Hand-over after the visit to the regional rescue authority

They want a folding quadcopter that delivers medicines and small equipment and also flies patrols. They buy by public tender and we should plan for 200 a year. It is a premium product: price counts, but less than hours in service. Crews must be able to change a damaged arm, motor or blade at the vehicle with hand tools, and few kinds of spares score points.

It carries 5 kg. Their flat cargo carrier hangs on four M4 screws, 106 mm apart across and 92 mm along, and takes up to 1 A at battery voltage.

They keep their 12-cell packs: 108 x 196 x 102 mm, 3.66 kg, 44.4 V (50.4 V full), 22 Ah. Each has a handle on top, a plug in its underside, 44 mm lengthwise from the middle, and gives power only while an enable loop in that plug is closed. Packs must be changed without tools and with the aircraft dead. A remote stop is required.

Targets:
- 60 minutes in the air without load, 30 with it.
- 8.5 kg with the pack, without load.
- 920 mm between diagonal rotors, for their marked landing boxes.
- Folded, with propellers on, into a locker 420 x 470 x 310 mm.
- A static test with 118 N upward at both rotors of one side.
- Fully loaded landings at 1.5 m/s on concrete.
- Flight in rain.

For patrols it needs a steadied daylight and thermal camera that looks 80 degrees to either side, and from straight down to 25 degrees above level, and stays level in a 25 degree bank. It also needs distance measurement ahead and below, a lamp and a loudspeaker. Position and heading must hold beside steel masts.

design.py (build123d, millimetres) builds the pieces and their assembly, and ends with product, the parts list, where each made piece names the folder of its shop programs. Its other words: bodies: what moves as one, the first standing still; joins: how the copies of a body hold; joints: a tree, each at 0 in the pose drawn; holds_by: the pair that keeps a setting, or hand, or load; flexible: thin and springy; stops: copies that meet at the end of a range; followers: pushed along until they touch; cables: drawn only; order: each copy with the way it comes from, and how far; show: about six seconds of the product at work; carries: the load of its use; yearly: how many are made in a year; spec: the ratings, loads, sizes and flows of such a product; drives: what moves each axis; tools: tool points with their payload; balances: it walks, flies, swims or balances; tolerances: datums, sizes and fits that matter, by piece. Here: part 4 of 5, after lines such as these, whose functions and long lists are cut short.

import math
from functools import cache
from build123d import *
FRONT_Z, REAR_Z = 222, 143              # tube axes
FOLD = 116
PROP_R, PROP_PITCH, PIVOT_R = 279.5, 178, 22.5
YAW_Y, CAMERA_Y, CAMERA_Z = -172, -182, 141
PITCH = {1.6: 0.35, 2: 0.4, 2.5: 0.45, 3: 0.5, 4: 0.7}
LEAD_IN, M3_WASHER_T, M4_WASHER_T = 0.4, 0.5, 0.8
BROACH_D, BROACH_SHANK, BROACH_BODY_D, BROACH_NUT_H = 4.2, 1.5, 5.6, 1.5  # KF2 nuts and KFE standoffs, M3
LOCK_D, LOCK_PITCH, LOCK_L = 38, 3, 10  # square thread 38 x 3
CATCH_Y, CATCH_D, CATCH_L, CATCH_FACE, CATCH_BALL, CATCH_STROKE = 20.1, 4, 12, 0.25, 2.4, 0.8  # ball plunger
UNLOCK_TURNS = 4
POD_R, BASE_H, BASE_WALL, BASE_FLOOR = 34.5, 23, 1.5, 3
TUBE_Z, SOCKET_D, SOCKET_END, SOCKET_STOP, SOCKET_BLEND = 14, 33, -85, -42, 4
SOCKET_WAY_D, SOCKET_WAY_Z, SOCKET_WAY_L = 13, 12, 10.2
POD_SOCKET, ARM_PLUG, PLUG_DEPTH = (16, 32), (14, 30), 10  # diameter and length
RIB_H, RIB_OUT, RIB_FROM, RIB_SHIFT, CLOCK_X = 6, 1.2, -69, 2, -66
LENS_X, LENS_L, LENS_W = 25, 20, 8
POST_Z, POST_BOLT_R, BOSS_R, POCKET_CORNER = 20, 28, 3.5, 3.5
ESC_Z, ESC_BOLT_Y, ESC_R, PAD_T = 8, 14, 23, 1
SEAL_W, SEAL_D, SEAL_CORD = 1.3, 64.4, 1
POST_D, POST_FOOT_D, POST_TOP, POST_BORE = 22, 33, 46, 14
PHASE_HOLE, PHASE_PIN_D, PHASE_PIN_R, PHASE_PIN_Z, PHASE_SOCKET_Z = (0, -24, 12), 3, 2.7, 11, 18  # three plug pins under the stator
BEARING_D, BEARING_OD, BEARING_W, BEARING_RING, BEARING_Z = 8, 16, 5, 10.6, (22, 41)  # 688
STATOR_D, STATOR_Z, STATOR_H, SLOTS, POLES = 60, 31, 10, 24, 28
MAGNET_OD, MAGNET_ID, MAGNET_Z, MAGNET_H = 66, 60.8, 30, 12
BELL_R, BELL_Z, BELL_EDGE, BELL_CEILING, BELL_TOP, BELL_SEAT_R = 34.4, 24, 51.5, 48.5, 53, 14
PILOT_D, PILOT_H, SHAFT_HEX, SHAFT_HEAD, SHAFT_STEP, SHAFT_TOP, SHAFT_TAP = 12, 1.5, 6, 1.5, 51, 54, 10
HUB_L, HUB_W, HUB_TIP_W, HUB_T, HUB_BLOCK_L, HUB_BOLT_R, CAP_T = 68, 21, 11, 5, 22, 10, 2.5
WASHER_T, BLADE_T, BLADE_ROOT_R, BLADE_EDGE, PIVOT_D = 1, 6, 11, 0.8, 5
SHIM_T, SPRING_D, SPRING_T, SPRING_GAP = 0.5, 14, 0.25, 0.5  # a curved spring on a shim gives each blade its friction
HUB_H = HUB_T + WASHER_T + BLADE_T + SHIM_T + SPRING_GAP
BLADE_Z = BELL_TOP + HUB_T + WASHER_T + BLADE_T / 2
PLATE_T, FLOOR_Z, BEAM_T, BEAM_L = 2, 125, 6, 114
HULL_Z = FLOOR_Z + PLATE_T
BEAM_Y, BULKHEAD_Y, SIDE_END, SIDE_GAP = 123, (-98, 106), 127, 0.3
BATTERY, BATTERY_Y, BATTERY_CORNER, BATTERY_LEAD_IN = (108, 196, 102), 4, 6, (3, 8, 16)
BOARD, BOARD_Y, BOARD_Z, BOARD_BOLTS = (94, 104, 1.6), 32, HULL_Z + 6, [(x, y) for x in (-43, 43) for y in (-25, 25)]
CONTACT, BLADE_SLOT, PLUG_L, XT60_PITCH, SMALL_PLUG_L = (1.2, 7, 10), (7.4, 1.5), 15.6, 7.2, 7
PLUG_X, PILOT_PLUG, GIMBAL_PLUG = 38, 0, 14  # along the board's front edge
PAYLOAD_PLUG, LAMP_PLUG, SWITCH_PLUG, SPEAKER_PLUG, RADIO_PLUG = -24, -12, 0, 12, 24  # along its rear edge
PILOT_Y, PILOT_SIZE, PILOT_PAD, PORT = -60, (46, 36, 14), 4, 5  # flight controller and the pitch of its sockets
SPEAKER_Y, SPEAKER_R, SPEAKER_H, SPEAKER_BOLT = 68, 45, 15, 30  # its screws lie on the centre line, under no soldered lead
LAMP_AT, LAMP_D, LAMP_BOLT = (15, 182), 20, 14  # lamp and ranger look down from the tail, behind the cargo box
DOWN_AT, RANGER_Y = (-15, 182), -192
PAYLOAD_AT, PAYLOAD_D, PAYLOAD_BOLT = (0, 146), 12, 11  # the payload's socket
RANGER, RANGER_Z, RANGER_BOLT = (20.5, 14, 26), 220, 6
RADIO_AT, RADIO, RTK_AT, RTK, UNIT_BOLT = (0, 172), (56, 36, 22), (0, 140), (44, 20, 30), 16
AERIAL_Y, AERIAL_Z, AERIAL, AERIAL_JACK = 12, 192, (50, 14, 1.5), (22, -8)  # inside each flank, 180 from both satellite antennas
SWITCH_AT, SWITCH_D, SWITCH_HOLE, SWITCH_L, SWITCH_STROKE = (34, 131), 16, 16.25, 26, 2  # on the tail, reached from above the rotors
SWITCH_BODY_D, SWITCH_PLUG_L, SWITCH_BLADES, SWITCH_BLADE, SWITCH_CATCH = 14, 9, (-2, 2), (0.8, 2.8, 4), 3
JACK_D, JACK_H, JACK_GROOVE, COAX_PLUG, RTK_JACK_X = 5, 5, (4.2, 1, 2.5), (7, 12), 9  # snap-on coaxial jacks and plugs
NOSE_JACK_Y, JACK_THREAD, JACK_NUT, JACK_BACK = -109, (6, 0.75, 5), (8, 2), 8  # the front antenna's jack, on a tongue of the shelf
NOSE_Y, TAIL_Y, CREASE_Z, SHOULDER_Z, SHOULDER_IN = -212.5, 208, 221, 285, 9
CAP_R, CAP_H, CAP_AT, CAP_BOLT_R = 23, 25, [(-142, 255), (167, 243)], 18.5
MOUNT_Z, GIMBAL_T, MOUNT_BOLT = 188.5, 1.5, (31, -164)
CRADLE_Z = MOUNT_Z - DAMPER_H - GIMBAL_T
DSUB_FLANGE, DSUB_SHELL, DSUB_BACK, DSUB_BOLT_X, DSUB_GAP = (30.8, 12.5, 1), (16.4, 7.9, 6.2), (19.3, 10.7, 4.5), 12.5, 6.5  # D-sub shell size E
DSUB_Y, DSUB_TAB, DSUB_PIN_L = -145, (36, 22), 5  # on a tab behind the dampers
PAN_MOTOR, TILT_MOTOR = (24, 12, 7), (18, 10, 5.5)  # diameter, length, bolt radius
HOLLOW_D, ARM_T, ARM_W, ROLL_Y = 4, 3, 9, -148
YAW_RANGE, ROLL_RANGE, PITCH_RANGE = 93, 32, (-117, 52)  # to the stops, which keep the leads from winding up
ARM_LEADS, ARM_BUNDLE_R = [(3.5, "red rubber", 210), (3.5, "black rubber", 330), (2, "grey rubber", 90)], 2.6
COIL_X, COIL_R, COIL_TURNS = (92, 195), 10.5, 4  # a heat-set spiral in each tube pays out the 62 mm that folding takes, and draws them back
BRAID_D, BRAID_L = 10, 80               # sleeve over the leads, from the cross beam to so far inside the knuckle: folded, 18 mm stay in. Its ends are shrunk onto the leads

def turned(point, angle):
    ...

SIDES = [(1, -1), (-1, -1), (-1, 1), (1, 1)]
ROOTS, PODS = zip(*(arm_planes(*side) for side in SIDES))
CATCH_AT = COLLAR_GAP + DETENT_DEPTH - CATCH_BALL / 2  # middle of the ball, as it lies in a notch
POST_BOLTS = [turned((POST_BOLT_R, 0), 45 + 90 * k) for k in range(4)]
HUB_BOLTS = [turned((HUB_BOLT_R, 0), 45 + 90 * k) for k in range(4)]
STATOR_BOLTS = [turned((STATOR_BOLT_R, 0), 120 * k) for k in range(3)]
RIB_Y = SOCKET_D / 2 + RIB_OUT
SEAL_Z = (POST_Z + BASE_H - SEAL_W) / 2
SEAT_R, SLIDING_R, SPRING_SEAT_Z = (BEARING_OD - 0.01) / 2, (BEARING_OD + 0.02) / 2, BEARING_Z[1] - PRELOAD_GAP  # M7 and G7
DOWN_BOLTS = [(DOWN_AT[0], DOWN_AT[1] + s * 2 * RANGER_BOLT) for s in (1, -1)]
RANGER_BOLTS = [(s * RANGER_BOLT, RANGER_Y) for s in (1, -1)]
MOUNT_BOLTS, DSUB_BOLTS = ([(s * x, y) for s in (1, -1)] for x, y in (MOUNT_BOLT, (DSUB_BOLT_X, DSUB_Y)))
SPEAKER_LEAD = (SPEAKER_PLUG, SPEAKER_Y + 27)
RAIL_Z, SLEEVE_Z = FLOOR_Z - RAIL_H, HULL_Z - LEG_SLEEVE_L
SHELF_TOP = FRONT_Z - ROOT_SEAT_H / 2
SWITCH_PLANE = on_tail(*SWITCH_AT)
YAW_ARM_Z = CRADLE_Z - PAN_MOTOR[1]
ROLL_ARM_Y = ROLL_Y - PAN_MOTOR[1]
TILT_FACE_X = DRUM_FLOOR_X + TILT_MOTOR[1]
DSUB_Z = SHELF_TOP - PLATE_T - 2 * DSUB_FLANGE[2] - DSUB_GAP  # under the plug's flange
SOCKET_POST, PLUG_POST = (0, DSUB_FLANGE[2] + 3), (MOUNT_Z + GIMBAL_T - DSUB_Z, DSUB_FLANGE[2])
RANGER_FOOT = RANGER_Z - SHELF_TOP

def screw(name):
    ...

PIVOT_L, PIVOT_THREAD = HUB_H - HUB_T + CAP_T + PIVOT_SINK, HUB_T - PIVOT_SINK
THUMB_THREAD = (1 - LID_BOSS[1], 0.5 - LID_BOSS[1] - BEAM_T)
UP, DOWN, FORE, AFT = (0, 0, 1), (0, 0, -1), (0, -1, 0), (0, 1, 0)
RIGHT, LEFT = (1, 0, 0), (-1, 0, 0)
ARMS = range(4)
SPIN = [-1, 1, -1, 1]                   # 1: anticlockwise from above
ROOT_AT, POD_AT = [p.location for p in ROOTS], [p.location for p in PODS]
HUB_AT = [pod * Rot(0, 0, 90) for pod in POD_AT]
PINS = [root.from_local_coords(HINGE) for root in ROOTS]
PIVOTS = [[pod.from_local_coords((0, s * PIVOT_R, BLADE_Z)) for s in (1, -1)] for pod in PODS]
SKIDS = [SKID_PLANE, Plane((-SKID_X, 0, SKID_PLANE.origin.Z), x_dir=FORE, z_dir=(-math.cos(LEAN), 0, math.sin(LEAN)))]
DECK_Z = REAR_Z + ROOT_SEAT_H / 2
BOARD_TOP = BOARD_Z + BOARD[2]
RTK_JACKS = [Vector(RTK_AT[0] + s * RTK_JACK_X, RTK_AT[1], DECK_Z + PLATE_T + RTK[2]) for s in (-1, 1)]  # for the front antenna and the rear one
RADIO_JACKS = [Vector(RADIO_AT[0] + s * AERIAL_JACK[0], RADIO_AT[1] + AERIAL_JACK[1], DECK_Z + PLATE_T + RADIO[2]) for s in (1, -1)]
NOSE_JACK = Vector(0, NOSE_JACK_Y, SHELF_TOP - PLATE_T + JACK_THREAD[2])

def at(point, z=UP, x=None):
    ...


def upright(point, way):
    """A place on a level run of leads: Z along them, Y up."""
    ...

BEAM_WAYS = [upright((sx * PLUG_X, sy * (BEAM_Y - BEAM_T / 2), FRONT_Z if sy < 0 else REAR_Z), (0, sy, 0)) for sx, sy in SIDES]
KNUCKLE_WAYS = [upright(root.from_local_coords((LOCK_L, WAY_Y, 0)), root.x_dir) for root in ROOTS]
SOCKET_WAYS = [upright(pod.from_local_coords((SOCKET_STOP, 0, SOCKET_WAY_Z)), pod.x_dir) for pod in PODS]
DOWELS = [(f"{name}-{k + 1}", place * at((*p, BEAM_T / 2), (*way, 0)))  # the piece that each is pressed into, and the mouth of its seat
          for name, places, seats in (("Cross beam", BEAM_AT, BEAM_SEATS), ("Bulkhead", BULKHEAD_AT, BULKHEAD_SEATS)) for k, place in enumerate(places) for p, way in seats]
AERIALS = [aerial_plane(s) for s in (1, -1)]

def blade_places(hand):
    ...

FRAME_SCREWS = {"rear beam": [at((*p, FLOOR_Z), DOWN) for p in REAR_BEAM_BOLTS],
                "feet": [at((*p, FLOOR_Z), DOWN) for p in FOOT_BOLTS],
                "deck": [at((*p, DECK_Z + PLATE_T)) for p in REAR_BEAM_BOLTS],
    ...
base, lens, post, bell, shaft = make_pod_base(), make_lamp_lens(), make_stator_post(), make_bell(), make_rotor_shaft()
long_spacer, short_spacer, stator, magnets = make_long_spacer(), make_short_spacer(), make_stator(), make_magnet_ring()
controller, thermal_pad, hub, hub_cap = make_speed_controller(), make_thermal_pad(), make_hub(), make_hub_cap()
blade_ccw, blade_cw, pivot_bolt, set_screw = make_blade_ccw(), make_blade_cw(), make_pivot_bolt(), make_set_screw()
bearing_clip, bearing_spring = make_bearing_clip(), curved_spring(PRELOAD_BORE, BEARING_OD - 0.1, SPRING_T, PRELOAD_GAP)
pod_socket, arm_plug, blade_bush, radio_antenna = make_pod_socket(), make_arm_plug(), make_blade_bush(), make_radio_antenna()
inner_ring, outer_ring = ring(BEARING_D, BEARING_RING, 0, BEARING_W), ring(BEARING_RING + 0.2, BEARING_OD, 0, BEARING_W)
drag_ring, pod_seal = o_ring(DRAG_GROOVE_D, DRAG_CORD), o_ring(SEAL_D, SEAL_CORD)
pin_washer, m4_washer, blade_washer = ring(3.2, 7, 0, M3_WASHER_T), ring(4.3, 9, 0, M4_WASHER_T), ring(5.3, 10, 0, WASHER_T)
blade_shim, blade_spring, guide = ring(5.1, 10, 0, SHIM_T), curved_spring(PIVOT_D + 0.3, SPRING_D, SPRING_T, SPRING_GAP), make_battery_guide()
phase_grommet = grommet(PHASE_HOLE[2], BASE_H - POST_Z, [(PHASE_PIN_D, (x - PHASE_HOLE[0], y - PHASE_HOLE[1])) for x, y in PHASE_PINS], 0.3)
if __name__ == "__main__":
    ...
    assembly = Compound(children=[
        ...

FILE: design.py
        *[place * at((CLOCK_X, s * RIB_Y, TUBE_Z), (0, s, 0)) * screw("ISO7380 M2.5x5") for place in POD_AT for s in (1, -1)],  # Clocking screw
        *[way.location * pod_socket for way in SOCKET_WAYS],  # Pod socket
        *[way.location * Pos(0, 0, -POD_SOCKET[1]) * arm_plug for way in SOCKET_WAYS],  # Arm plug
        *[place * Pos(*PHASE_HOLE[:2], POST_Z) * phase_grommet for place in POD_AT],  # Grommet
        *[place * Pos(LENS_X, 0, BASE_FLOOR) * lens for place in POD_AT],  # Lamp lens
        *[place * Pos(0, 0, BASE_FLOOR) * thermal_pad for place in POD_AT],  # Thermal pad
        *[place * Pos(0, 0, ESC_Z) * controller for place in POD_AT],  # Speed controller
        *[place * Pos(0, s * ESC_BOLT_Y, ESC_Z + 1.6) * screw("ISO4762 M2x5") for place in POD_AT for s in (1, -1)],  # Controller screw
        *[place * post for place in POD_AT],  # Stator post
        *[place * Pos(0, 0, SEAL_Z + SEAL_W / 2) * pod_seal for place in POD_AT],  # Pod seal
        *[place * Pos(*p, BASE_H) * screw("ISO7380 M3x8") for place in POD_AT for p in POST_BOLTS],  # Post screw
        *[place * Pos(0, 0, z) * outer_ring for place in POD_AT for z in BEARING_Z],  # Outer ring
        *[place * Pos(0, 0, z) * inner_ring for place in POD_AT for z in BEARING_Z],  # Inner ring
        *[place * Pos(0, 0, BEARING_Z[0]) * bearing_clip for place in POD_AT],  # Bearing clip
        *[place * Pos(0, 0, SPRING_SEAT_Z) * bearing_spring for place in POD_AT],  # Bearing spring
        *[place * Pos(0, 0, STATOR_Z) * stator for place in POD_AT],  # Stator
        *[place * Pos(*p, STATOR_Z + STATOR_H) * screw("ISO7380 M2.5x16") for place in POD_AT for p in STATOR_BOLTS],  # Stator screw
        *[place * shaft for place in POD_AT],  # Rotor shaft
        *[place * Pos(0, 0, BEARING_Z[0] + BEARING_W) * long_spacer for place in POD_AT],  # Long spacer
        *[place * Pos(0, 0, POST_TOP) * short_spacer for place in POD_AT],  # Short spacer
        *[place * Pos(0, 0, MAGNET_Z) * magnets for place in POD_AT],  # Magnet ring
        *[place * bell for place in POD_AT],  # Bell
        *[place * Pos(0, 0, BELL_TOP + PILOT_H) * m4_washer for place in POD_AT],  # Bell washer
        *[place * Pos(0, 0, BELL_TOP + PILOT_H + M4_WASHER_T) * screw("ISO4762 M4x10") for place in POD_AT],  # Bell screw

        *[place * Pos(0, 0, BELL_TOP) * hub for place in HUB_AT],  # Hub
        *[place * Pos(0, 0, BELL_TOP + HUB_H) * hub_cap for place in HUB_AT],  # Hub cap
        *[place * Pos(*p, BELL_TOP + HUB_H + CAP_T) * screw("ISO7380 M3x20") for place in HUB_AT for p in HUB_BOLTS],  # Hub screw
        *[place * Pos(s * PIVOT_R, 0, BELL_TOP + HUB_T) * blade_washer for place in HUB_AT for s in (1, -1)],  # Blade washer
        *[place * Pos(s * PIVOT_R, 0, BLADE_Z + BLADE_T / 2) * blade_shim for place in HUB_AT for s in (1, -1)],  # Blade shim
        *[place * Pos(s * PIVOT_R, 0, BELL_TOP + HUB_H - SPRING_GAP) * blade_spring for place in HUB_AT for s in (1, -1)],  # Blade spring
        *[place * Pos(s * PIVOT_R, 0, BELL_TOP + HUB_H + CAP_T) * pivot_bolt for place in HUB_AT for s in (1, -1)],  # Pivot bolt
        *[place * Pos(0, s * PIVOT_R, BLADE_Z - BLADE_T / 2) * blade_bush for place in POD_AT for s in (1, -1)],  # Blade bush
        *[place * blade_cw for place in blade_places(-1)],  # Blade CW
        *[place * blade_ccw for place in blade_places(1)],  # Blade CCW
    ])


# ================================================================ Product

def numbers(name, first, last):
    return [f"{name}-{k}" for k in range(first, last + 1)]


def of(arm, *names, each=1):
    """The copies of these pieces that belong to one arm."""
    return [copy for name in names for copy in numbers(name, arm * each + 1, (arm + 1) * each)]

def blades(arm):
    return of(arm // 2, "Blade CCW" if SPIN[arm] > 0 else "Blade CW", each=2)


def frame_screws(name):
    first = sum(len(FRAME_SCREWS[k]) for k in list(FRAME_SCREWS)[:list(FRAME_SCREWS).index(name)])
    return numbers("Frame screw", first + 1, first + len(FRAME_SCREWS[name]))


def xyz(v):
    return [round(c, 4) for c in Vector(v)]


def put(copies, way, travel=40, **more):
    return {"put": [copies] if isinstance(copies, str) else copies, "from": xyz(way), "travel": travel, **more}


def through_bay(copy, off, to_bay):
    """A plug that a hand takes down the empty battery bay and through a bulkhead's window, and pushes home."""
    return {"put": [copy], "path": [xyz(move) for move in (off, to_bay, (0, 0, 110))]}


def group(name, first, *steps):
    return {"group": name, "steps": [{"put": [first]}, *steps]}


def female(d, start, way, depth):
    return {"male": False, "d": d, "pitch": PITCH[d], "from": xyz(start), "to": xyz(Vector(start) + Vector(way) * depth)}


def made(name, material, finish):
    return {name: {"folder": name.lower().replace(" ", "_"), "material": material, "finish": finish}}


def gimbal_motor(axis, name, size, grams):
    threads = [female(2, (s * size[2], 0, 0), UP, 4) for s in (1, -1)]
    return {f"{axis} {half}": {"bought": name, "finish": "#2a2b2d paint", "grams": g, "threads": threads} for half, g in zip(("stator", "rotor"), grams)}


def doweled(name, piece, *more):
    """A beam or bulkhead with its dowels pressed in."""
    return group(name, piece, *(put(f"Dowel-{k + 1}", -Plane(place).z_dir, 10) for k, (host, place) in enumerate(DOWELS) if host == piece), *more)


def arm_steps(a):
    """One arm: the tube, threaded over the leads that hang from the root, on its hinge; the collar; the pod, plugged in; last the propeller."""
    out, up, side, n = ROOTS[a].x_dir, PODS[a].z_dir, PODS[a].y_dir, a + 1
    outer, inner, bushes = (of(a, name, each=2) for name in ("Outer ring", "Inner ring", "Blade bush"))
    return [
        group(f"tube {n}", f"Knuckle-{n}", put(of(a, "Hinge bush"), DOWN), put(of(a, "Catch", "Catch ball"), -out), put(of(a, "Drag ring", "Knuckle liner"), out),
              put(of(a, "Arm tube"), out, 60), put(of(a, "Tube screw"), ROOTS[a].z_dir)),
        put(of(a, "Hinge sleeve"), UP), put(f"@tube {n}", out, 60), put(of(a, "Hinge pin"), DOWN, 45), put(of(a, "Hinge spring"), UP), put(of(a, "Pin washer"), UP), put(of(a, "Pin screw"), UP),
        {"put": of(a, "Collar"), "path": [xyz(out * LOCK_PITCH * UNLOCK_TURNS), xyz(out * 280)], "lead": LOCK_PITCH, "at": xyz(ROOTS[a].origin)},
        group(f"post {n}", f"Stator post-{n}", put([outer[0], inner[0]], -up), put(of(a, "Bearing clip"), -up), put(of(a, "Long spacer", "Bearing spring"), up), put([outer[1], inner[1]], up),
              put(of(a, "Rotor shaft"), -up, 50), put(of(a, "Pod seal", "Grommet"), -up)),
        group(f"bell {n}", f"Bell-{n}", put(of(a, "Magnet ring"), -up)),
        group(f"pod {n}", f"Pod base-{n}", put(of(a, "Pod socket"), -out, 60), put(of(a, "Lamp lens", "Thermal pad"), up), put(of(a, "Speed controller"), up), put(of(a, "Controller screw", each=2), up),
              put(f"@post {n}", up), put(of(a, "Post screw", each=4), up), put(of(a, "Stator"), up), put(of(a, "Stator screw", each=3), up),
              put(of(a, "Short spacer"), up), put(f"@bell {n}", up), put(of(a, "Bell washer"), up), put(of(a, "Bell screw"), up), put(of(a, "Arm plug"), -out)),
        put(f"@pod {n}", out, 70), put(of(a, "Clocking screw", each=2)[0], side), put(of(a, "Clocking screw", each=2)[1], -side), put(of(a, "Clamp screw", each=2), side),
        *(group(f"blade {n}{k}", bush, put(blade, up)) for k, blade, bush in zip("ab", blades(a), bushes)),
        group(f"propeller {n}", f"Hub-{n}", put(of(a, "Blade washer", each=2), up), put(f"@blade {n}a", up), put(f"@blade {n}b", up),
              put(of(a, "Blade shim", each=2), up), put(of(a, "Blade spring", each=2), up), put(of(a, "Hub cap"), up), put(of(a, "Pivot bolt", each=2), up)),
        put(f"@propeller {n}", up), put(of(a, "Hub screw", each=4), up)]


def stowed_blades(a):
    """Both blades of an arm laid back along its tube."""
    return {f"blade {a + 1}a": 90, f"blade {a + 1}b": -90}


def arm_joints(a):
    n = a + 1
    return [{"name": f"fold {n}", "type": "hinge", "on": "frame", "moves": f"arm {n}", "at": xyz(PINS[a]), "axis": xyz(ROOTS[a].z_dir), "range": [0, FOLD],
             "after": {f"lock {n}": 360 * UNLOCK_TURNS, **stowed_blades(a)}, "holds_by": of(a, "Hinge pin", "Hinge bush")},
            {"name": f"lock {n}", "type": "screw", "on": f"arm {n}", "moves": f"collar {n}", "at": xyz(ROOTS[a].origin), "axis": xyz(ROOTS[a].x_dir), "pitch": LOCK_PITCH,
             "range": [0, 360 * UNLOCK_TURNS], "comes_out": True, "holds_by": of(a, "Catch ball", "Collar")},
            {"name": f"catch {n}", "type": "slide", "on": f"arm {n}", "moves": f"catch {n}", "at": xyz(ROOTS[a].from_local_coords((CATCH_AT, CATCH_Y, 0))), "axis": xyz(ROOTS[a].x_dir),
             "range": [-CATCH_STROKE, 0]},
            {"name": f"rotor {n}", "type": "hinge", "on": f"arm {n}", "moves": f"rotor {n}", "at": xyz(PODS[a].origin), "axis": [0, 0, SPIN[a]]},
            *({"name": f"blade {n}{k}", "type": "hinge", "on": f"rotor {n}", "moves": f"blade {n}{k}", "at": xyz(pivot), "axis": xyz(PODS[a].z_dir), "range": [-90, 90],
               "holds_by": [washer, blade]} for k, pivot, washer, blade in zip("ab", PIVOTS[a], of(a, "Blade washer", each=2), blades(a)))]


def arm_bodies(a):
    n = a + 1
    return {f"arm {n}": of(a, "Knuckle", "Hinge bush", "Drag ring", "Arm tube", "Tube screw", "Pod base", "Lamp lens", "Thermal pad", "Speed controller", "Stator post", "Pod seal", "Stator",
                           "Grommet", "Knuckle liner", "Pod socket", "Arm plug", "Catch", "Bearing clip", "Bearing spring")
            + of(a, "Clamp screw", "Clocking screw", "Controller screw", "Outer ring", each=2) + of(a, "Stator screw", each=3) + of(a, "Post screw", each=4),
            f"collar {n}": of(a, "Collar"), f"catch {n}": of(a, "Catch ball"),
            f"rotor {n}": of(a, "Bell", "Magnet ring", "Rotor shaft", "Long spacer", "Short spacer", "Bell washer", "Bell screw", "Hub", "Hub cap")
            + of(a, "Inner ring", "Pivot bolt", "Blade washer", "Blade shim", "Blade spring", each=2) + of(a, "Hub screw", each=4),
            **{f"blade {n}{k}": [blade, bush] for k, blade, bush in zip("ab", blades(a), of(a, "Blade bush", each=2))}}


def arm_joins(a):
    pairs = [("Hinge bush", "Knuckle", "press"), ("Hinge sleeve", "Arm root", "press"), ("Arm tube", "Knuckle", "glue"), ("Pod base", "Arm tube", "clamp"), ("Lamp lens", "Pod base", "glue"),
             ("Grommet", "Stator post", "snap"), ("Knuckle liner", "Knuckle", "snap"), ("Pod socket", "Pod base", "glue"), ("Arm plug", "Pod socket", "snap"),
             ("Bearing clip", "Stator post", "snap"), ("Thermal pad", "Pod base", "glue"), ("Magnet ring", "Bell", "glue")]
    return [*([*of(a, p, q), how] for p, q, how in pairs), [of(a, "Outer ring", each=2)[0], f"Stator post-{a + 1}", "press"],
            *([blade, bush, "overmould"] for blade, bush in zip(blades(a), of(a, "Blade bush", each=2)))]


def cable(d, finish, *points):
    """Points are (place, direction) on the frame, or (body, place, direction)."""
    return {"d": d, "finish": finish, "through": [[p[0] if len(p) == 3 else "frame", xyz(p[-2]), xyz(Vector(p[-1]).normalized())] for p in points]}


PLUG_Z, PILOT_Z = BOARD_TOP + 4, HULL_Z + PILOT_PAD + 7
BOARD_FRONT, BOARD_REAR = (BOARD_Y + s * (BOARD[1] / 2 - SMALL_PLUG_L) for s in (-1, 1))  # contacts of the small plugs
PILOT_FRONT, PILOT_REAR = PILOT_Y - PILOT_SIZE[1] / 2 - 2, PILOT_Y + PILOT_SIZE[1] / 2 + 2
TWIN = [(-1, "red rubber"), (1, "black rubber")]
RISER_Y = -106                          # cables climb between the front bulkhead and the gimbal's recess


def arm_cables(a):
    """Two 14 AWG leads and a signal lead, made up on the bench. Their small plug is fed outward from the board before the tray goes in; a split grommet then grips them in the cross beam, and the plug's clamp at the pod."""
    (s, sy), root, pod, arm, leads = SIDES[a], ROOTS[a], PODS[a], f"arm {a + 1}", []
    way, out, tube, tail = (0, sy, 0), root.x_dir, upright(root.origin, root.x_dir), PLUG_DEPTH - POD_SOCKET[1] - ARM_PLUG[1]

    def hinge(across, high):
        places = [(BEAM_WAYS[a], BEAM_T + 1, "frame", way), (tube, -34, "frame", out), (KNUCKLE_WAYS[a], -26, "frame", out), (KNUCKLE_WAYS[a], -1, arm, out), (KNUCKLE_WAYS[a], 6, arm, out),
                  (tube, LOCK_L + BRAID_L, arm, out)]
        return [(body, plane.from_local_coords((-across, high, along)), heading) for plane, along, body, heading in places]

    for d, finish, angle in ARM_LEADS:
        across, high = turned((ARM_BUNDLE_R, 0), angle)
        x = s * PLUG_X + sy * across

        def on(plane, along):
            return plane.from_local_coords((-across, high, along))

        def coiled(share):
            """The spiral opens and winds up gently from each end."""
            r = ARM_BUNDLE_R + (COIL_R - ARM_BUNDLE_R) * math.sin(math.pi / 2 * min(1, 4 * share, 4 - 4 * share)) ** 2
            turns = COIL_TURNS * (share - math.sin(2 * math.pi * share) / (2 * math.pi))
            return tube.from_local_coords((*turned((r, 0), 180 - angle + 360 * turns), COIL_X[0] + (COIL_X[1] - COIL_X[0]) * share))

        if abs(across) > 1:
            start = [((s * PLUG_X + sy * math.copysign(XT60_PITCH / 2, across), BOARD_Y + sy * (BOARD[1] / 2 - back), PLUG_Z), way) for back in (PLUG_L, 0)]
        elif sy < 0:
            start = [((s * 4 * PORT, PILOT_FRONT, PILOT_Z), (s * 0.5, -1, 0))]
        else:
            start = over_board(s * 4, s * 35)
        if sy < 0:
            start += [((x, -92, 142 + high), way), ((x, RISER_Y + high, 157), UP), ((x, RISER_Y + high, 208), UP)]
        coil = [(arm, coiled(k / 40), coiled(k / 40 + 0.001) - coiled(k / 40 - 0.001)) for k in range(1, 40)]
        leads += [cable(d, finish, *start, (on(BEAM_WAYS[a], -1), way), *hinge(across, high), *coil, (arm, on(SOCKET_WAYS[a], tail), out)),
                  cable(d, finish, (arm, on(SOCKET_WAYS[a], SOCKET_WAY_L), out),
                        (arm, upright(pod.from_local_coords((-14, 0, SOCKET_WAY_Z + 0.5)), out).from_local_coords((-1.5 * across, 0, 0)), out))]
    return [*leads, cable(BRAID_D, "black plastic", *hinge(0, 0))]


def loom(apart, *points):  # the gimbal's supply and return, 24 AWG; the two bus cores that run with them aren't drawn
    return [cable(1.1, finish, *shifted(Vector(apart) * 0.6 * k, *points)) for k, finish in TWIN]


def shifted(by, *points):
    return [(*p[:-2], Vector(p[-2]) + by, p[-1]) for p in points]


def twin(d, *points):  # red on the right, where the board's rear outlets have their positive pin 1
    return [cable(d, finish, *shifted((-k * (d / 2 + 0.1), 0, 0), *points)) for k, finish in TWIN]


def to_nose(x):
    """Up behind the gimbal's recess and through the front cross beam."""
    return [((x, -94, 141), FORE), ((x, RISER_Y, 156), UP), ((x, RISER_Y, 208), UP), ((x, -BEAM_Y, FRONT_Z), FORE)]


def to_gimbal(x):
    """On to the back of the socket on the shelf."""
    return [*to_nose(13 + x), ((x + 6, DSUB_Y + 6, FRONT_Z - 3), (-1, -1, -1)), ((x, DSUB_Y, SHELF_TOP - PLATE_T + DSUB_BACK[2]), DOWN)]


def from_plug(x):
    """The gimbal's own leads start at its plug, and hang in a loop that leaves the dampers free."""
    return [((x, DSUB_Y, DSUB_Z - DSUB_BACK[2]), DOWN), ((x, DSUB_Y - 0.5, MOUNT_Z - 1), DOWN), ((x, DSUB_Y - 7, MOUNT_Z - 7), FORE), ((x, YAW_Y + 6, MOUNT_Z - 3.5), FORE)]


def from_jack(jack):
    return jack + (0, 0, COAX_PLUG[1]), UP


def over_board(port, lane):
    """From a rear socket of the flight controller, under the tray and past the battery's socket."""
    return [((port * PORT, PILOT_REAR, PILOT_Z), AFT), ((lane, 0, 149.5), AFT), ((lane, 66, 149.5), AFT)]


def to_deck(x):
    """Up behind the rear bulkhead."""
    return [((x, 102, 149.5), AFT), ((x, 113.5, 163), UP)]


def to_tail(x, z):
    """Through the rear cross beam."""
    return [((x, 106, z), AFT), ((x, BEAM_Y + 4, z), AFT)]


def rear_plug(x):
    return [((x, BOARD_REAR + along, PLUG_Z - 1), AFT) for along in (0, 9)]


ROLL_WAY = [("roll", (0, ROLL_ARM_Y - 1.5, CAMERA_Z), FORE), ("roll", (4, ROLL_ARM_Y - 5.5, CAMERA_Z), RIGHT), ("roll", (16, ROLL_ARM_Y - 5.5, CAMERA_Z), RIGHT),
            ("roll", (19.8, ROLL_ARM_Y - 9.3, CAMERA_Z), FORE), ("roll", (19.8, CAMERA_Y + 3.5, CAMERA_Z), FORE)]
VIDEO_WAY = [((25, RADIO_AT[1] - RADIO[1] / 2, 178), FORE), ((27, 128, 178), FORE), ((29, 113.5, 163), DOWN), ((29, 102, 149.5), FORE), ((30.5, 66, 149.5), FORE), ((30.5, -50, 149.5), FORE), ((27, -78, 148), (-0.5, -1, -0.2)),
             *to_gimbal(2.5)]
CAMERA_WAY = [*from_plug(2.5), ((1.3, YAW_Y, CRADLE_Z), DOWN), ("yaw", (-0.5, YAW_Y - 1.2, YAW_ARM_Z - 3), DOWN), ("yaw", (-4.5, YAW_Y + 3, 157), (-1, 1, 0)), ("yaw", (-7, YAW_Y + 14, 156), AFT),
              ("yaw", (-7, ROLL_Y + 7, 149), DOWN), ("yaw", (-1.3, ROLL_Y + 3, CAMERA_Z), FORE), *shifted((0, 0, 1.3), *ROLL_WAY),
              ("roll", (TILT_FACE_X - 0.7, CAMERA_Y, CAMERA_Z + 1.4), LEFT), ("camera", (3, CAMERA_Y, CAMERA_Z + 1.4), LEFT)]

ANODISED = "#242527 anodised aluminium"
GREY, BLACK, CARBON = "#b9babd paint", "#232426 paint", "#2b2c2e plastic"
ALLOY, LAMINATE, CASING = "aluminium 6061-T6", "phenolic laminate", "PC-ABS"
MOTOR = "frameless brushless outrunner motor 6010 with three 3 mm plug pins, 24 slots 28 poles, 150 rpm/V, 50 V 30 A"
CATCH, SWITCH = "spring ball plunger M4 x 12, stroke 0.8, 12 to 18 N, with thread-locking patch", "sealed latching push-button switch 16 mm, 60 V 2 A"
ARM_CONNECTOR = "push-pull self-latching to 150 N, sealed and keyed, 2 power and 2 signal contacts, 60 V 30 A"
GIMBAL_CONNECTOR = "4 contacts for 5 A and 1 coaxial contact"
LOCKED = "with thread-locking patch"
NYLON_PATCH = "with nylon patch"        # DIN 267-28: it holds by friction, for the screws in the PC-ABS mouldings, which an adhesive would crack

product = {
    "name": "Folding delivery quadcopter, 920 mm",
    "yearly": 200,
    "balances": True,
    "pieces": {
        **made("Floor plate", LAMINATE, CARBON), **made("Rear deck", LAMINATE, CARBON), **made("Front shelf", LAMINATE, CARBON),
        **made("Top plate", LAMINATE, CARBON), **made("Side plate", ALLOY, "anodised aluminium"), **made("Battery guide", "PA12", "grey plastic"),
        **made("Bulkhead", ALLOY, "anodised aluminium"), **made("Cross beam", ALLOY, "anodised aluminium"), **made("Battery tray", "aluminium 5052-H32", "aluminium"),
        **made("Sill", ALLOY, "anodised aluminium"), **made("Belly rail", ALLOY, ANODISED), **made("Leg", "aluminium 7075-T6", ANODISED),
        **made("Right skid", LAMINATE, "#37383a plastic"), **made("Left skid", LAMINATE, "#37383a plastic"),
        **made("Right shell", CASING, GREY), **made("Left shell", CASING, GREY), **made("Nose", CASING, GREY), **made("Gimbal well", CASING, GREY),
        **made("Battery lid", "PA12", GREY), **made("Antenna cap", "PA12", GREY),
        **made("Lid pad", "foam", "black foam"), **made("Damping pad", "foam", "black foam"), **made("Vent filter", "foam", "black foam"),
        **made("Arm root", ALLOY, GREY), **made("Collar", ALLOY, GREY),
        **made("Knuckle", "aluminium 7075-T6", "anodised aluminium"), **made("Hinge bush", "phosphor bronze", "bronze"), **made("Hinge pin", "stainless steel 303", "stainless steel"),
        **made("Pod base", ALLOY, ANODISED), **made("Lamp lens", "resin", "#d8d8d8 plastic"), **made("Stator post", ALLOY, ANODISED),
        **made("Bell", ALLOY, ANODISED), **made("Rotor shaft", "stainless steel 303", "stainless steel"),
        **made("Long spacer", "stainless steel 303", "stainless steel"), **made("Short spacer", "stainless steel 303", "stainless steel"),
        **made("Hub", "aluminium 7075-T6", ANODISED), **made("Hub cap", ALLOY, ANODISED),
        **made("Blade CW", "PA6-GF30", "#4e4f52 plastic"), **made("Blade CCW", "PA6-GF30", "#4e4f52 plastic"), **made("Blade bush", "phosphor bronze", "bronze"),
        **made("Gimbal mount", ALLOY, ANODISED), **made("Gimbal cradle", ALLOY, ANODISED),
        **made("Yaw arm", "PA12", BLACK), **made("Roll arm", "PA12", "#4a4b4e paint"), **made("Camera drum", "PA12", "#4a4b4e paint"), **made("Drum cap", "PA12", "#4a4b4e paint"),
        **made("Power board", "FR4", "green"),
        "Arm tube": {"bought": "woven carbon fibre tube 28 x 26 x 240, cut and drilled", "finish": CARBON, "material": "carbon fibre", "grams": 32},
        "Stator": {"bought": MOTOR, "finish": "copper", "grams": 131},
        "Magnet ring": {"bought": MOTOR, "finish": "steel", "grams": 44},
        "Speed controller": {"bought": "coated field-oriented speed controller with position LED and three 3 mm phase sockets, 12S, 60 V at most, 20 A, 40 A peak", "finish": "#1d4a2c plastic", "grams": 30},
        "Thermal pad": {"bought": "self-adhesive silicone thermal pad 33 x 16 x 1", "finish": "#8fa7c4 rubber", "material": "silicone", "grams": 1.5},
        "Grommet": {"bought": "three-way sealing grommet for a 12 mm hole in a 3 mm wall", "finish": "black rubber", "material": "rubber EPDM", "grams": 0.6},
        "Knuckle liner": {"bought": "open grommet for a 17 mm hole in a 3 mm wall", "finish": "black rubber", "material": "rubber EPDM", "grams": 0.4},
        "Pod socket": {"bought": f"panel socket for a 13 mm hole, {ARM_CONNECTOR}", "finish": "black plastic", "grams": 8},
        "Arm plug": {"bought": f"cable plug 14 x 30 with collet cable clamp, {ARM_CONNECTOR}", "finish": "black plastic", "grams": 6},
        "Beam grommet": {"bought": "split three-way sealing grommet for a 16 mm hole in a 6 mm wall", "finish": "black rubber", "material": "rubber EPDM", "grams": 1.8},
        "Outer ring": {"bought": "BEARING 688 2RS"}, "Inner ring": {"bought": "BEARING 688 2RS"},
        "Bearing clip": {"bought": "snap ring for a 16 mm bore, 0.8 thick", "finish": "stainless steel", "material": "stainless spring steel 301", "grams": 0.4, "flexible": True},
        "Bearing spring": {"bought": "curved bearing preload spring 15.8 x 13 x 0.25, free height 2, 15 N as fitted", "finish": "stainless steel", "material": "stainless spring steel 301", "grams": 0.13, "flexible": True},
        "Hinge sleeve": {"bought": "wrapped plain bush ISO 3547 6 x 8 x 8", "finish": "bronze", "material": "phosphor bronze", "grams": 1.5},
        "Hinge spring": {"bought": "stack of five disc springs DIN 2093 A 10 x 5.2 x 0.5 in series, free height 3.75, 340 N/mm", "finish": "stainless steel", "material": "stainless spring steel 301",
                         "grams": 1.1, "flexible": True},
        "Catch": {"bought": CATCH, "finish": "stainless steel", "grams": 0.7, "threads": [{"male": True, "d": CATCH_D, "pitch": PITCH[CATCH_D], "from": [0, 0, -CATCH_L], "to": [0, 0, 0]}]},
        "Catch ball": {"bought": CATCH, "finish": "stainless steel", "grams": 0.06},
        "Leg mount": {"bought": "flanged polyurethane bush 7 x 9 x 5, flange 14 x 1.5, 90 Shore A", "finish": "black rubber", "material": "TPU", "grams": 0.35},
        "Leg spring": {"bought": "cellular polyurethane spring 22 x 7, free length 22, 450 kg/m3, 0.8 kN at 60% of its length, 75% at most", "finish": "black rubber", "material": "TPU", "grams": 3.4},
        "Leg sleeve": {"bought": "spacer sleeve 7 x 4.3 x 30", "finish": "stainless steel", "material": "stainless steel 303", "grams": 5.7},
        "Leg seat": {"bought": "large washer DIN 9021 7.4 x 22 x 2", "finish": "stainless steel", "material": "stainless steel 316", "grams": 5.4},
        "Leg washer": {"bought": "large washer ISO 7093 4.3 x 12 x 1", "finish": "stainless steel", "material": "stainless steel 316", "grams": 0.8},
        "Blade shim": {"bought": "shim ring DIN 988 5 x 10 x 0.5", "finish": "stainless steel", "material": "stainless steel 304", "grams": 0.23},
        "Blade spring": {"bought": "curved spring 14 x 5.3 x 0.25, free height 1.15, 40 N/mm", "finish": "stainless steel", "material": "stainless spring steel 301", "grams": 0.26, "flexible": True},
        "Shelf nut": {"bought": "knurled broaching nut KF2-M3 for laminate", "finish": "zinc steel", "grams": 0.3,
                      "threads": [female(3, (0, 0, -BROACH_SHANK), UP, BROACH_SHANK + BROACH_NUT_H)]},
        "Standoff": {"bought": "knurled broaching standoff KFE-M3-6 for laminate", "finish": "zinc steel", "grams": 0.9,
                     "threads": [female(3, (0, 0, BOARD_Z - HULL_Z), DOWN, BOARD_Z - HULL_Z + BROACH_SHANK)]},
        "Drag ring": {"bought": "ORING 33.4x1.5"}, "Pod seal": {"bought": "ORING 64.4x1"},
        "Battery": {"bought": "lithium battery pack in a hard case, 12S 44.4 V 22 Ah, with handle, protection board, thermistor, current sensor, fuse and soft-start power switch with enable input", "finish": "#3a3b3e plastic", "grams": 3660},
        "Battery socket": {"bought": "blind-mate blade connector, anti-spark, 60 V 120 A, with two data and four enable contacts and mounting ears", "finish": "black plastic", "grams": 24},
        "Main switch": {"bought": SWITCH, "finish": "stainless steel", "grams": 12, "threads": [{"male": True, "d": SWITCH_D, "pitch": 1, "from": [0, 0, 0], "to": [0, 0, -10]}]},
        "Switch button": {"bought": SWITCH, "finish": "#c0281e plastic", "grams": 1},
        "Switch nut": {"bought": "panel nut M16 x 1", "finish": "stainless steel", "grams": 2.5, "threads": [{"male": False, "d": SWITCH_D, "pitch": 1, "from": [0, 0, 0], "to": [0, 0, -3]}]},
        "Switch plug": {"bought": "latching two-way plug for a 16 mm push-button switch, 60 V 2 A", "finish": "black plastic", "grams": 2},
        "Antenna plug": {"bought": "snap-on coaxial cable plug, 50 ohm", "finish": "brass", "grams": 2},
        "Antenna jack": {"bought": "snap-on coaxial bulkhead jack M6 x 0.75, 50 ohm", "finish": "stainless steel", "grams": 3,
                         "threads": [{"male": True, "d": JACK_THREAD[0], "pitch": JACK_THREAD[1], "from": [0, 0, 0], "to": [0, 0, JACK_THREAD[2]]}]},
        "Jack nut": {"bought": "panel nut M6 x 0.75", "finish": "stainless steel", "grams": 0.4,
                     "threads": [{"male": False, "d": JACK_THREAD[0], "pitch": JACK_THREAD[1], "from": [0, 0, 0], "to": [0, 0, JACK_NUT[1]]}]},
        "Gimbal socket": {"bought": f"D-sub socket 5W1 with M3 clinch nuts, {GIMBAL_CONNECTOR}", "finish": "stainless steel", "grams": 7,
                          "threads": [female(3, (x, 0, SOCKET_POST[0]), UP, SOCKET_POST[1] - SOCKET_POST[0]) for x, _ in DSUB_BOLTS]},
        "Gimbal plug": {"bought": f"D-sub plug 5W1 on floating M3 posts, {GIMBAL_CONNECTOR}", "finish": "stainless steel", "grams": 7,
                        "threads": [female(3, (x, 0, PLUG_POST[0]), UP, PLUG_POST[1] - PLUG_POST[0]) for x, _ in DSUB_BOLTS]},
        "Payload socket": {"bought": "sealed and keyed flange socket 12 mm, 4 contacts, 60 V 3 A", "finish": "black plastic", "grams": 5,
                           "threads": [female(2, (s * PAYLOAD_BOLT, 0, 0), UP, 5) for s in (1, -1)]},
        "Radio antenna": {"bought": "flexible 2.4 GHz and 4G antenna 50 x 14 on self-adhesive foam", "finish": "black plastic", "material": "foam", "grams": 2},
        "Flight controller": {"bought": "flight controller with inertial sensors and barometer, 5 V 2.5 W", "finish": "#c8641e paint", "grams": 45},
        "RTK receiver": {"bought": "dual-antenna RTK receiver, 5 V 1 W", "finish": "aluminium", "grams": 32, "threads": [female(3, (s * UNIT_BOLT, 0, 0), UP, 6) for s in (1, -1)]},
        "Radio": {"bought": "2.4 GHz and 4G video and data radio with video encoder, 18 to 60 V 8 W", "finish": BLACK, "grams": 70, "threads": [female(3, (s * UNIT_BOLT, 0, 0), UP, 6) for s in (1, -1)]},
        "Antenna": {"bought": "helical GNSS antenna 28 x 18", "finish": "black plastic", "grams": 12},
        "Forward ranger": {"bought": "laser ranger, upright case, 5 V 0.5 W", "finish": "#3c3d40 plastic", "grams": 12,
                           "threads": [female(2, (x, RANGER_FOOT, y - NOSE_Y), FORE, 5) for x, y in RANGER_BOLTS]},
        "Down ranger": {"bought": "laser ranger, flanged case, 5 V 0.5 W", "finish": "#3c3d40 plastic", "grams": 10,
                        "threads": [female(2, (0, y - DOWN_AT[1], PLATE_T + 1), UP, 5) for _, y in DOWN_BOLTS]},
        "Belly lamp": {"bought": "flood lamp with white LED, driver and heat sink, 18 to 60 V 3 W", "finish": "aluminium", "grams": 18, "threads": [female(2, (0, s * LAMP_BOLT, 0), UP, 5) for s in (1, -1)]},
        "Loudspeaker": {"bought": "loudspeaker with amplifier, 18 to 60 V 25 W, 120 dB", "finish": "#9a9b9e plastic", "grams": 150, "threads": [female(3, (0, s * SPEAKER_BOLT, 0), DOWN, 6) for s in (1, -1)]},
        **gimbal_motor("Yaw", "gimbal motor 1806 with bearings, encoder and driver, hollow shaft, 12 V 0.8 A", PAN_MOTOR, (10, 8)),
        **gimbal_motor("Roll", "gimbal motor 1806 with bearings, encoder and driver, hollow shaft, 12 V 0.8 A", PAN_MOTOR, (10, 8)),
        **gimbal_motor("Pitch", "gimbal motor 1304 with bearings, encoder and driver, hollow shaft, 12 V 0.5 A", TILT_MOTOR, (5, 4)),
        "Camera module": {"bought": "daylight and thermal camera module with inertial sensor and coaxial video output, 12 V 1 W", "finish": "black plastic", "grams": 9},
        "Thermal window": {"bought": "coated germanium window 7 x 5 x 1", "finish": "#d2763c plastic", "material": "glass", "grams": 0.2},
        "Camera window": {"bought": "coated glass window 6 x 1", "finish": "clear", "material": "glass", "grams": 0.1},
        "Damper": {"bought": "silicone damper ball 10 x 10 for 5 mm holes", "finish": "black rubber", "material": "silicone", "grams": 0.7},
        "Pivot bolt": {"bought": f"low-head shoulder screw 5 x 12, M4, {LOCKED}", "finish": "blackened steel", "material": "alloy steel 42CrMo4", "grams": 3.1,
                       "threads": [{"male": True, "d": 4, "pitch": PITCH[4], "from": [0, 0, -PIVOT_L], "to": [0, 0, -PIVOT_L - PIVOT_THREAD]}]},
        "Thumb screw": {"bought": "captive knurled thumb screw M4, steel shank, 18 mm plastic head", "finish": "black plastic", "grams": 4,
                        "threads": [{"male": True, "d": 4, "pitch": PITCH[4], "from": [0, 0, THUMB_THREAD[0]], "to": [0, 0, THUMB_THREAD[1]]}]},
        **{name: {"bought": size} for name, size in {
            "Clinch nut": "CLINCH M3", "Insert": "INSERT M3x5", "Lid insert": "INSERT M4x4", "Cap screw": "TAPPING 2.2x6.5",
            "Pin washer": "ISO7089 M3", "Bell washer": "ISO7089 M4", "Blade washer": "NYLON M5"}.items()},
        "Dowel": {"bought": "ISO2338 3x6 stainless", "finish": "stainless steel"},
        **{name: {"bought": f"{size} stainless {LOCKED}", "finish": "stainless steel"} for name, size in {
            "Frame screw": "ISO7380 M3x8", "Root screw": "ISO7380 M4x10", "Rail screw": "ISO7380 M3x16", "Tray screw": "ISO7380 M3x6", "Leg screw": "ISO7380 M4x40",
            "Unit screw": "ISO7380 M3x6", "Socket screw": "ISO7380 M3x8", "Sensor screw": "ISO4762 M2x6", "Pin screw": "ISO7380 M3x6"}.items()},
        "Shell screw": {"bought": f"ISO7380 M3x6 stainless {NYLON_PATCH}", "finish": "stainless steel"},
        "Mount screw": {"bought": f"ISO7380 M3x20 {NYLON_PATCH}", "finish": "blackened steel"},
        "Skid screw": {"bought": f"ISO7380 M4x12 stainless {LOCKED}", "finish": "blackened steel"}, "Skid nut": {"bought": "ISO4032 M4 stainless", "finish": "blackened steel"},
        **{name: {"bought": f"{size} {LOCKED}", "finish": "blackened steel"} for name, size in {
            "Post screw": "ISO7380 M3x8", "Controller screw": "ISO4762 M2x5", "Bell screw": "ISO4762 M4x10", "Clocking screw": "ISO7380 M2.5x5", "Stator screw": "ISO7380 M2.5x16",
            "Clamp screw": "ISO4762 M3x10", "Hub screw": "ISO7380 M3x20", "Tube screw": "ISO4026 M3x4",
            "Gimbal screw": "ISO7045 M2x5", "Gimbal arm screw": "ISO7045 M2x6", "Stop screw": "ISO7045 M2x6"}.items()},
    },
    "bodies": {
        "frame": ["Floor plate-1"],
        **{name: copies for a in ARMS for name, copies in arm_bodies(a).items()},
        "yaw": ["Yaw rotor-1", "Yaw arm-1", "Roll stator-1", *numbers("Gimbal screw", 3, 4), *numbers("Gimbal arm screw", 1, 2)],
        "roll": ["Roll rotor-1", "Roll arm-1", "Pitch stator-1", *numbers("Gimbal arm screw", 3, 4), *numbers("Gimbal screw", 7, 8)],
        "camera": ["Pitch rotor-1", "Camera drum-1", "Drum cap-1", "Camera module-1", "Thermal window-1", "Camera window-1", *numbers("Gimbal screw", 5, 6)],
        "button": ["Switch button-1"],
    },
    "joins": [
        *(join for a in ARMS for join in arm_joins(a)),
        *([nut, "Battery tray-1", "press"] for nut in numbers("Clinch nut", 1, 4)), *([nut, "Front shelf-1", "press"] for nut in numbers("Shelf nut", 1, 2)),
        *([f"Beam grommet-{a + 1}", f"Cross beam-{a // 2 + 1}", "snap"] for a in ARMS),
        *([f"Battery guide-{k + 1}", piece, "glue"] for k, (sx, sy) in enumerate(SIDES) for piece in (f"Side plate-{1 + (sx < 0)}", f"Bulkhead-{1 + (sy > 0)}")),
        *([standoff, "Floor plate-1", "press"] for standoff in numbers("Standoff", 1, 6)), *([f"Dowel-{k + 1}", host, "press"] for k, (host, _) in enumerate(DOWELS)),
        *([f"Insert-{k}", f"{piece}-1", "press"] for piece, inserts in (("Right shell", (1, 2)), ("Left shell", (3, 4)), ("Nose", (5, 6))) for k in inserts),
        ["Lid insert-1", "Battery lid-1", "press"], *([mount, "Leg-1", "press"] for mount in numbers("Leg mount", 1, 4)),
        ["Switch plug-1", "Main switch-1", "snap"],
        *([f"Antenna plug-{k + 1}", f"{host}-1", "snap"] for k, host in enumerate(("RTK receiver", "RTK receiver", "Radio", "Radio", "Antenna jack"))),
        ["Left shell-1", "Right shell-1", "glue"], ["Gimbal well-1", "Nose-1", "glue"], ["Vent filter-1", "Nose-1", "glue"],
        ["Radio antenna-1", "Right shell-1", "glue"], ["Radio antenna-2", "Left shell-1", "glue"],
        *([damper, plate, "snap"] for damper in numbers("Damper", 1, 4) for plate in ("Gimbal mount-1", "Gimbal cradle-1")),
        ["Battery socket-1", "Power board-1", "solder"], ["Damping pad-1", "Floor plate-1", "glue"], ["Flight controller-1", "Damping pad-1", "glue"],
        ["Antenna-1", "Nose-1", "glue"], ["Antenna-2", "Right shell-1", "glue"], ["Lid pad-1", "Battery lid-1", "glue"],
        ["Camera module-1", "Drum cap-1", "glue"], ["Drum cap-1", "Camera drum-1", "glue"],
        ["Thermal window-1", "Camera drum-1", "glue"], ["Camera window-1", "Camera drum-1", "glue"],
    ],
    "joints": [
        *(joint for a in ARMS for joint in arm_joints(a)),
        {"name": "gimbal yaw", "type": "hinge", "on": "frame", "moves": "yaw", "at": [0, YAW_Y, YAW_ARM_Z], "axis": UP, "range": [-YAW_RANGE, YAW_RANGE]},
        {"name": "gimbal roll", "type": "hinge", "on": "yaw", "moves": "roll", "at": [0, ROLL_Y, CAMERA_Z], "axis": AFT, "range": [-ROLL_RANGE, ROLL_RANGE]},
        {"name": "gimbal pitch", "type": "hinge", "on": "roll", "moves": "camera", "at": [TILT_FACE_X, CAMERA_Y, CAMERA_Z], "axis": LEFT, "range": list(PITCH_RANGE)},
        {"name": "main switch", "type": "slide", "on": "frame", "moves": "button", "at": xyz(SWITCH_PLANE.origin), "axis": xyz(-SWITCH_PLANE.z_dir), "range": [0, SWITCH_STROKE],
         "holds_by": ["Switch button-1", "Main switch-1"]},
    ],
    "stops": [*({"joint": f"fold {a + 1}", "at": angle, "between": of(a, "Knuckle", "Arm root")} for a in ARMS for angle in (0, FOLD)),
              *({"joint": "gimbal yaw", "at": s * YAW_RANGE, "between": ["Yaw arm-1", f"Stop screw-{k}"]} for s, k in ((1, 1), (-1, 2))),
              *({"joint": "gimbal roll", "at": s * ROLL_RANGE, "between": ["Roll arm-1", "Yaw arm-1"]} for s in (1, -1)),
              *({"joint": "gimbal pitch", "at": angle, "between": ["Camera drum-1", "Roll arm-1"]} for angle in PITCH_RANGE)],
    "followers": [{"joint": f"catch {a + 1}", "between": of(a, "Catch ball", "Collar"), "toward": 1} for a in ARMS],
    "drives": [
        # 150 rpm/V is 0.064 N m an ampere: 0.9 N m at 14 A, 1.9 N m at 30 A.
        # A propeller takes 0.88 N m to lift 3.55 kg at 4,400 rpm, and 1.5 N m to lift 6.1 kg at 5,800 rpm.
        *({"joint": f"rotor {a + 1}", "by": of(a, "Stator", "Magnet ring"), "rated": 0.9, "peak": 1.9, "speed": 34800} for a in ARMS),
        {"joint": "gimbal yaw", "by": ["Yaw stator-1", "Yaw rotor-1"], "rated": 0.015, "peak": 0.03, "speed": 200},
        {"joint": "gimbal roll", "by": ["Roll stator-1", "Roll rotor-1"], "rated": 0.015, "peak": 0.03, "speed": 200},
        {"joint": "gimbal pitch", "by": ["Pitch stator-1", "Pitch rotor-1"], "rated": 0.005, "peak": 0.01, "speed": 200},
    ],
    "tools": [{"on": "Belly rail-1", "at": [0, BATTERY_Y, RAIL_Z], "payload_kg": 5}],
    "carries": [{"on": numbers("Belly rail", 1, 4), "newtons": 49}],
    # Rails:
    #   44.4 V (50.4 V full), 24 A in hover, 46 A loaded, 120 A at most by the flight controller's limit: battery > socket > power board > four XT60 plugs > arm plugs > speed controllers > three 3 mm pins on each stator.
    #   The same, each through a fuse of its own: radio 1 A, loudspeaker 2 A, lamp 1 A, payload socket 2 A. No fault of theirs reaches the radio.
    #   These four fuses and the two before the converters break 1,500 A DC; a short behind one draws about 450 A.
    #   12 V, 5 A: converter on the power board > 3 A fuse > the gimbal's motors, drivers, encoders and camera, 2.2 A.
    #   5 V, 2 A: fused converter on the power board > flight controller > RTK receiver with its antennas, both laser rangers.
    # Signals: the flight controller has one lead to each speed controller, to the rangers, the gimbal, the lamp, the loudspeaker, the payload socket, the receiver and the radio.
    # Video: a coaxial lead runs from the camera through the three hollow shafts to the radio.
    # Grey leads have several cores; the data cores that run with the rangers' and the receiver's twin leads aren't drawn
    # Stop: the main switch on the tail opens the battery's enable loop, which cuts every rail; the pack is dead while it is changed and the lid is shut.
    # Each side of the loop has two contacts at the battery and latching plugs, and while the aircraft is airborne the flight controller bridges the switch by a solid-state relay.
    # The radio's stop command disarms the motors and drops that relay, and a speed controller shuts off when its signal is lost.
    # Plugs: all that goes to the board is plugged in before the tray. The switch and the four antennas are plugged last, through the empty battery bay; the gimbal plugs itself in.
    "cables": [
        *(lead for a in ARMS for lead in arm_cables(a)),
        cable(3, "red rubber", ((PILOT_PLUG, BOARD_FRONT, PLUG_Z - 1), FORE), ((0, PILOT_REAR, PILOT_Z), FORE)),

        *(cable(1.4, finish, *rear_plug(SWITCH_PLUG + 2.5 * k), ((4 + k, 103, 143), (0, 1, 0.5)), ((8 + k, 113.5, 163), UP), ((20, 118, 187 - k), (1, 0.3, 0)),
                (SWITCH_PLANE.from_local_coords((x, 0, -SWITCH_L - SWITCH_PLUG_L)), SWITCH_PLANE.z_dir)) for (k, finish), x in zip(TWIN, SWITCH_BLADES)),
        *twin(1.6, *rear_plug(SPEAKER_PLUG), ((SPEAKER_LEAD[0], SPEAKER_LEAD[1] - 1.5, FLOOR_Z), DOWN)),
        cable(2, "grey rubber", *over_board(1, 20.5), ((14, 88, 145), (-0.3, 1, -0.7)), ((SPEAKER_LEAD[0], SPEAKER_LEAD[1] + 1.5, FLOOR_Z), DOWN)),
        *twin(1.4, *rear_plug(LAMP_PLUG), *to_tail(-1, 141), ((LAMP_AT[0] - 7, LAMP_AT[1] - 9, 138), (0.6, 0.8, 0))),
        cable(2, "grey rubber", *over_board(2, 23.5), *to_tail(10, 148), ((LAMP_AT[0], LAMP_AT[1] - LAMP_D / 2 - 1.5, 139), AFT)),
        *twin(1.6, *rear_plug(PAYLOAD_PLUG), *to_tail(-8, 143), ((PAYLOAD_AT[0] - 2, PAYLOAD_AT[1], HULL_Z + 9), DOWN)),
        cable(2, "grey rubber", *over_board(3, 26.5), *to_tail(14, 145), ((PAYLOAD_AT[0] + 3, PAYLOAD_AT[1], HULL_Z + 9), DOWN)),
        *twin(1.4, *over_board(-1, -21), *to_tail(-13, 146), ((DOWN_AT[0], DOWN_AT[1] - RANGER[1] / 2, 140), AFT)),
        *twin(1.4, ((-PORT, PILOT_FRONT, PILOT_Z), FORE), *to_nose(-12), ((-4, NOSE_Y + RANGER[2], RANGER_Z), FORE)),
        *loom(RIGHT, ((GIMBAL_PLUG, BOARD_FRONT + 3, PLUG_Z - 1), FORE), ((GIMBAL_PLUG, BOARD_FRONT - 9, PLUG_Z - 1), FORE), ((28, -42, 133), FORE), ((28, -72, 133), FORE), *to_gimbal(0)),
        cable(1.2, "grey rubber", ((PORT, PILOT_FRONT, PILOT_Z), FORE), *to_gimbal(-2.5)), cable(0.8, "grey rubber", *VIDEO_WAY),
        # The gimbal's loom runs from its plug, and from motor to motor through their hollow shafts
        *loom(RIGHT, *from_plug(0), ((0, YAW_Y + 1.3, CRADLE_Z), DOWN)), cable(1.2, "grey rubber", *from_plug(-2.5), ((-1.3, YAW_Y, CRADLE_Z), DOWN)),
        *loom(RIGHT, ((0, YAW_Y + 1.3, CRADLE_Z - 1), DOWN), ("yaw", (0, YAW_Y, YAW_ARM_Z - 3), DOWN), ("yaw", (3.5, YAW_Y + 3, 158), (1, 1, 0)),
              ("yaw", (7, YAW_Y + 12, 156), AFT), ("yaw", (7, ROLL_Y - 3, CAMERA_Z + 9.8), DOWN)),
        *loom(UP, *shifted((0, 0, -0.4), ("yaw", (1.3, ROLL_Y - 1, CAMERA_Z), FORE), *ROLL_WAY, ("roll", (TILT_FACE_X - 0.7, CAMERA_Y + 0.8, CAMERA_Z), LEFT))),
        *loom(UP, ("roll", (TILT_FACE_X - 1, CAMERA_Y - 1.3, CAMERA_Z), LEFT), ("camera", (3, CAMERA_Y, CAMERA_Z - 0.4), LEFT)),
        cable(0.8, "grey rubber", *CAMERA_WAY),
        *twin(1.4, *over_board(-2, -25), *to_deck(-21), ((-8, RTK_AT[1] - RTK[1] / 2 - 2, DECK_Z + PLATE_T + 20), AFT)),
        cable(2, "grey rubber", *over_board(-3, -29), *to_deck(-26), ((-26, 130, 174), AFT), ((-25, RADIO_AT[1] - RADIO[1] / 2, 174), AFT)),
        *twin(1.4, *rear_plug(RADIO_PLUG), ((24, 103, 143), (0, 1, 0.5)), ((25, 113.5, 161), UP), ((25, 128, 171), AFT), ((25, RADIO_AT[1] - RADIO[1] / 2, 171), AFT)),
        # RG178 coaxial leads from the radio's two antennas, with slack to plug them
        *(cable(1.8, "black rubber", from_jack(jack), ((s * 30, 174, 206), (s, 1, 0)), ((s * 47, 172, 198), (s, -1, 0)), ((s * 52, 144, 198), (s * 0.3, -1, 0)), ((s * 65, 112, 198), FORE),
                (plane.from_local_coords((AERIAL[0] / 2 - 4, 0, AERIAL[2] + 0.9)), -plane.x_dir)) for s, jack, plane in zip((1, -1), RADIO_JACKS, AERIALS)),
        # RG316 coaxial leads: under the tray to the jack on the shelf, and from each satellite antenna, with a loop of slack
        cable(2.5, "black rubber", from_jack(RTK_JACKS[0]), ((-19, 130, 214), (-1, -1, 0)), ((-31, 115, 196), DOWN), ((-31, 113.5, 163), DOWN), ((-32, 102, 149.5), FORE), ((-32, 66, 149.5), FORE),
              ((-32, 0, 149.5), FORE), ((-27, -45, 149.5), (0.4, -1, 0)), ((0, -92, 148), FORE), ((0, NOSE_JACK_Y, 166), UP), ((0, NOSE_JACK_Y, SHELF_TOP - PLATE_T - JACK_BACK), UP)),
        cable(2.5, "black rubber", from_jack(NOSE_JACK), ((0, NOSE_JACK_Y, 235), UP), ((10, -117, 246), (1, -0.6, 0)), ((34, -140, 246), FORE), ((18, -160, 246), LEFT),
              ((1.2, CAP_AT[0][0] - 2.2, CAP_AT[0][1] - 3.5), (-4, 7, 1))),
        cable(2.5, "black rubber", from_jack(RTK_JACKS[1]), ((9, 152, 216), AFT), ((9, 180, 200), AFT), ((4, 192, 212), UP), ((0, 180, 225), FORE), ((0, CAP_AT[1][0], CAP_AT[1][1] - 4), UP)),
    ],
    "order": [
        {"put": ["Floor plate-1"]},
        put(numbers("Standoff", 1, 6), UP), put("Loudspeaker-1", DOWN), put(numbers("Unit screw", 5, 6), UP),
        put(["Belly lamp-1", "Down ranger-1", "Payload socket-1", "Damping pad-1"], UP), put(numbers("Sensor screw", 1, 6), DOWN), put("Flight controller-1", UP),
        group("board", "Power board-1", put("Battery socket-1", UP)), put("@board", UP), put([*numbers("Unit screw", 1, 4), *numbers("Socket screw", 1, 2)], UP),
        doweled("front beam", "Cross beam-1", put(numbers("Beam grommet", 1, 2), FORE)), doweled("rear beam", "Cross beam-2", put(numbers("Beam grommet", 3, 4), AFT)),
        # Each pair of plates goes over its dowels and pegs before any of its screws; the bulkheads and the front are screwed down only when the side plates have placed them
        group("deck", "Rear deck-1", put(["Radio-1", "RTK receiver-1"], UP), put(numbers("Unit screw", 7, 10), DOWN), put("Antenna plug-1", UP)),
        put("@rear beam", UP), put(numbers("Arm root", 3, 4), UP), put("@deck", UP),
        put([*frame_screws("rear beam"), *numbers("Root screw", 9, 12)], DOWN), put([*frame_screws("deck"), *numbers("Root screw", 13, 16)], UP),
        doweled("front bulkhead", "Bulkhead-1"), doweled("rear bulkhead", "Bulkhead-2"), put("@front bulkhead", UP), put("@rear bulkhead", UP), put(numbers("Sill", 1, 2), UP),
        group("front", "Front shelf-1", put(["Gimbal socket-1", "Antenna jack-1"], DOWN), put([*numbers("Unit screw", 11, 12), "Jack nut-1"], UP),
              put("@front beam", UP), put([*numbers("Shelf nut", 1, 2), "Forward ranger-1", *numbers("Arm root", 1, 2)], UP), put("Top plate-1", UP),
              put([*numbers("Sensor screw", 7, 8), *frame_screws("shelf"), *numbers("Root screw", 1, 4)], DOWN), put([*frame_screws("top"), *numbers("Root screw", 5, 8)], UP)),
        put("@front", UP, 60), put("Side plate-1", RIGHT), put("Side plate-2", LEFT), put(frame_screws("right"), RIGHT), put(frame_screws("left"), LEFT),
        put(frame_screws("feet"), DOWN), put(frame_screws("bulkhead"), UP),
        put(numbers("Belly rail", 1, 4), DOWN), put(numbers("Rail screw", 1, 8), DOWN), put(numbers("Battery guide", 1, 4), UP, 90),
        group("tray", "Battery tray-1", put(numbers("Clinch nut", 1, 2), LEFT, 10), put(numbers("Clinch nut", 3, 4), RIGHT, 10)),
        put("@tray", UP, 110), put(numbers("Tray screw", 1, 2), RIGHT), put(numbers("Tray screw", 3, 4), LEFT),
        group("shell", "Right shell-1", put("Left shell-1", LEFT), put(numbers("Insert", 1, 4), DOWN), put("Antenna-2", UP), put("Antenna cap-2", UP), put(numbers("Cap screw", 3, 4), DOWN),
              *(put(f"Radio antenna-{k + 1}", plane.z_dir, 20) for k, plane in enumerate(AERIALS)),
              put(["Main switch-1", "Switch button-1"], SWITCH_PLANE.z_dir), put("Switch nut-1", -SWITCH_PLANE.z_dir)),
        put("@shell", UP, 130), put(numbers("Shell screw", 1, 4), DOWN),
        *(through_bay(f"Antenna plug-{k}", (0, 0, 12), (0, -110, 0)) for k in (3, 4, 2)), through_bay("Switch plug-1", SWITCH_PLANE.z_dir * -8, (0, -80, 0)),
        group("nose", "Nose-1", put(numbers("Insert", 5, 6), DOWN), put("Antenna-1", UP), put("Antenna cap-1", UP), put(numbers("Cap screw", 1, 2), DOWN),
              put("Vent filter-1", AFT, 10), put("Gimbal well-1", AFT, 120)),
        put("@nose", FORE, 130), put(numbers("Shell screw", 5, 6), DOWN), through_bay("Antenna plug-5", (0, 0, JACK_H + 1), (0, 60, 0)),
        group("camera", "Drum cap-1", put("Camera module-1", RIGHT)), group("mount", "Gimbal mount-1", put("Gimbal plug-1", UP), put(numbers("Unit screw", 13, 14), DOWN)),
        group("gimbal", "Yaw arm-1", put(["Yaw rotor-1", "Yaw stator-1"], UP), put(numbers("Gimbal screw", 3, 4), DOWN),
              put("Gimbal cradle-1", UP), put([*numbers("Gimbal screw", 1, 2), *numbers("Stop screw", 1, 2)], UP), put(["Roll stator-1", "Roll rotor-1"], FORE), put(numbers("Gimbal arm screw", 1, 2), AFT),
              put("Roll arm-1", FORE), put(numbers("Gimbal arm screw", 3, 4), FORE), put(["Pitch stator-1", "Pitch rotor-1"], LEFT), put(numbers("Gimbal screw", 7, 8), RIGHT),
              put("Camera drum-1", LEFT), put(numbers("Gimbal screw", 5, 6), LEFT), put("@camera", LEFT), put(["Thermal window-1", "Camera window-1"], FORE),
              put(numbers("Damper", 1, 4), UP), put("@mount", UP)),
        put("@gimbal", DOWN, 80), put(numbers("Mount screw", 1, 2), DOWN),
        group("legs", "Leg-1", put(numbers("Leg mount", 1, 4), DOWN), *(put(numbers(name, 1, 4), UP) for name in ("Leg sleeve", "Leg spring", "Leg seat")),
              *(put(copies, SKIDS[k].z_dir * way) for k, skid in enumerate(("Right skid-1", "Left skid-1"))
                for copies, way in ((skid, 1), (of(k, "Skid screw", each=2), 1), (of(k, "Skid nut", each=2), -1)))),
        put("@legs", DOWN), put(numbers("Leg washer", 1, 4), DOWN), put(numbers("Leg screw", 1, 4), DOWN, 45),
        *(step for a in ARMS for step in arm_steps(a)),
        put("Battery-1", UP, 130),
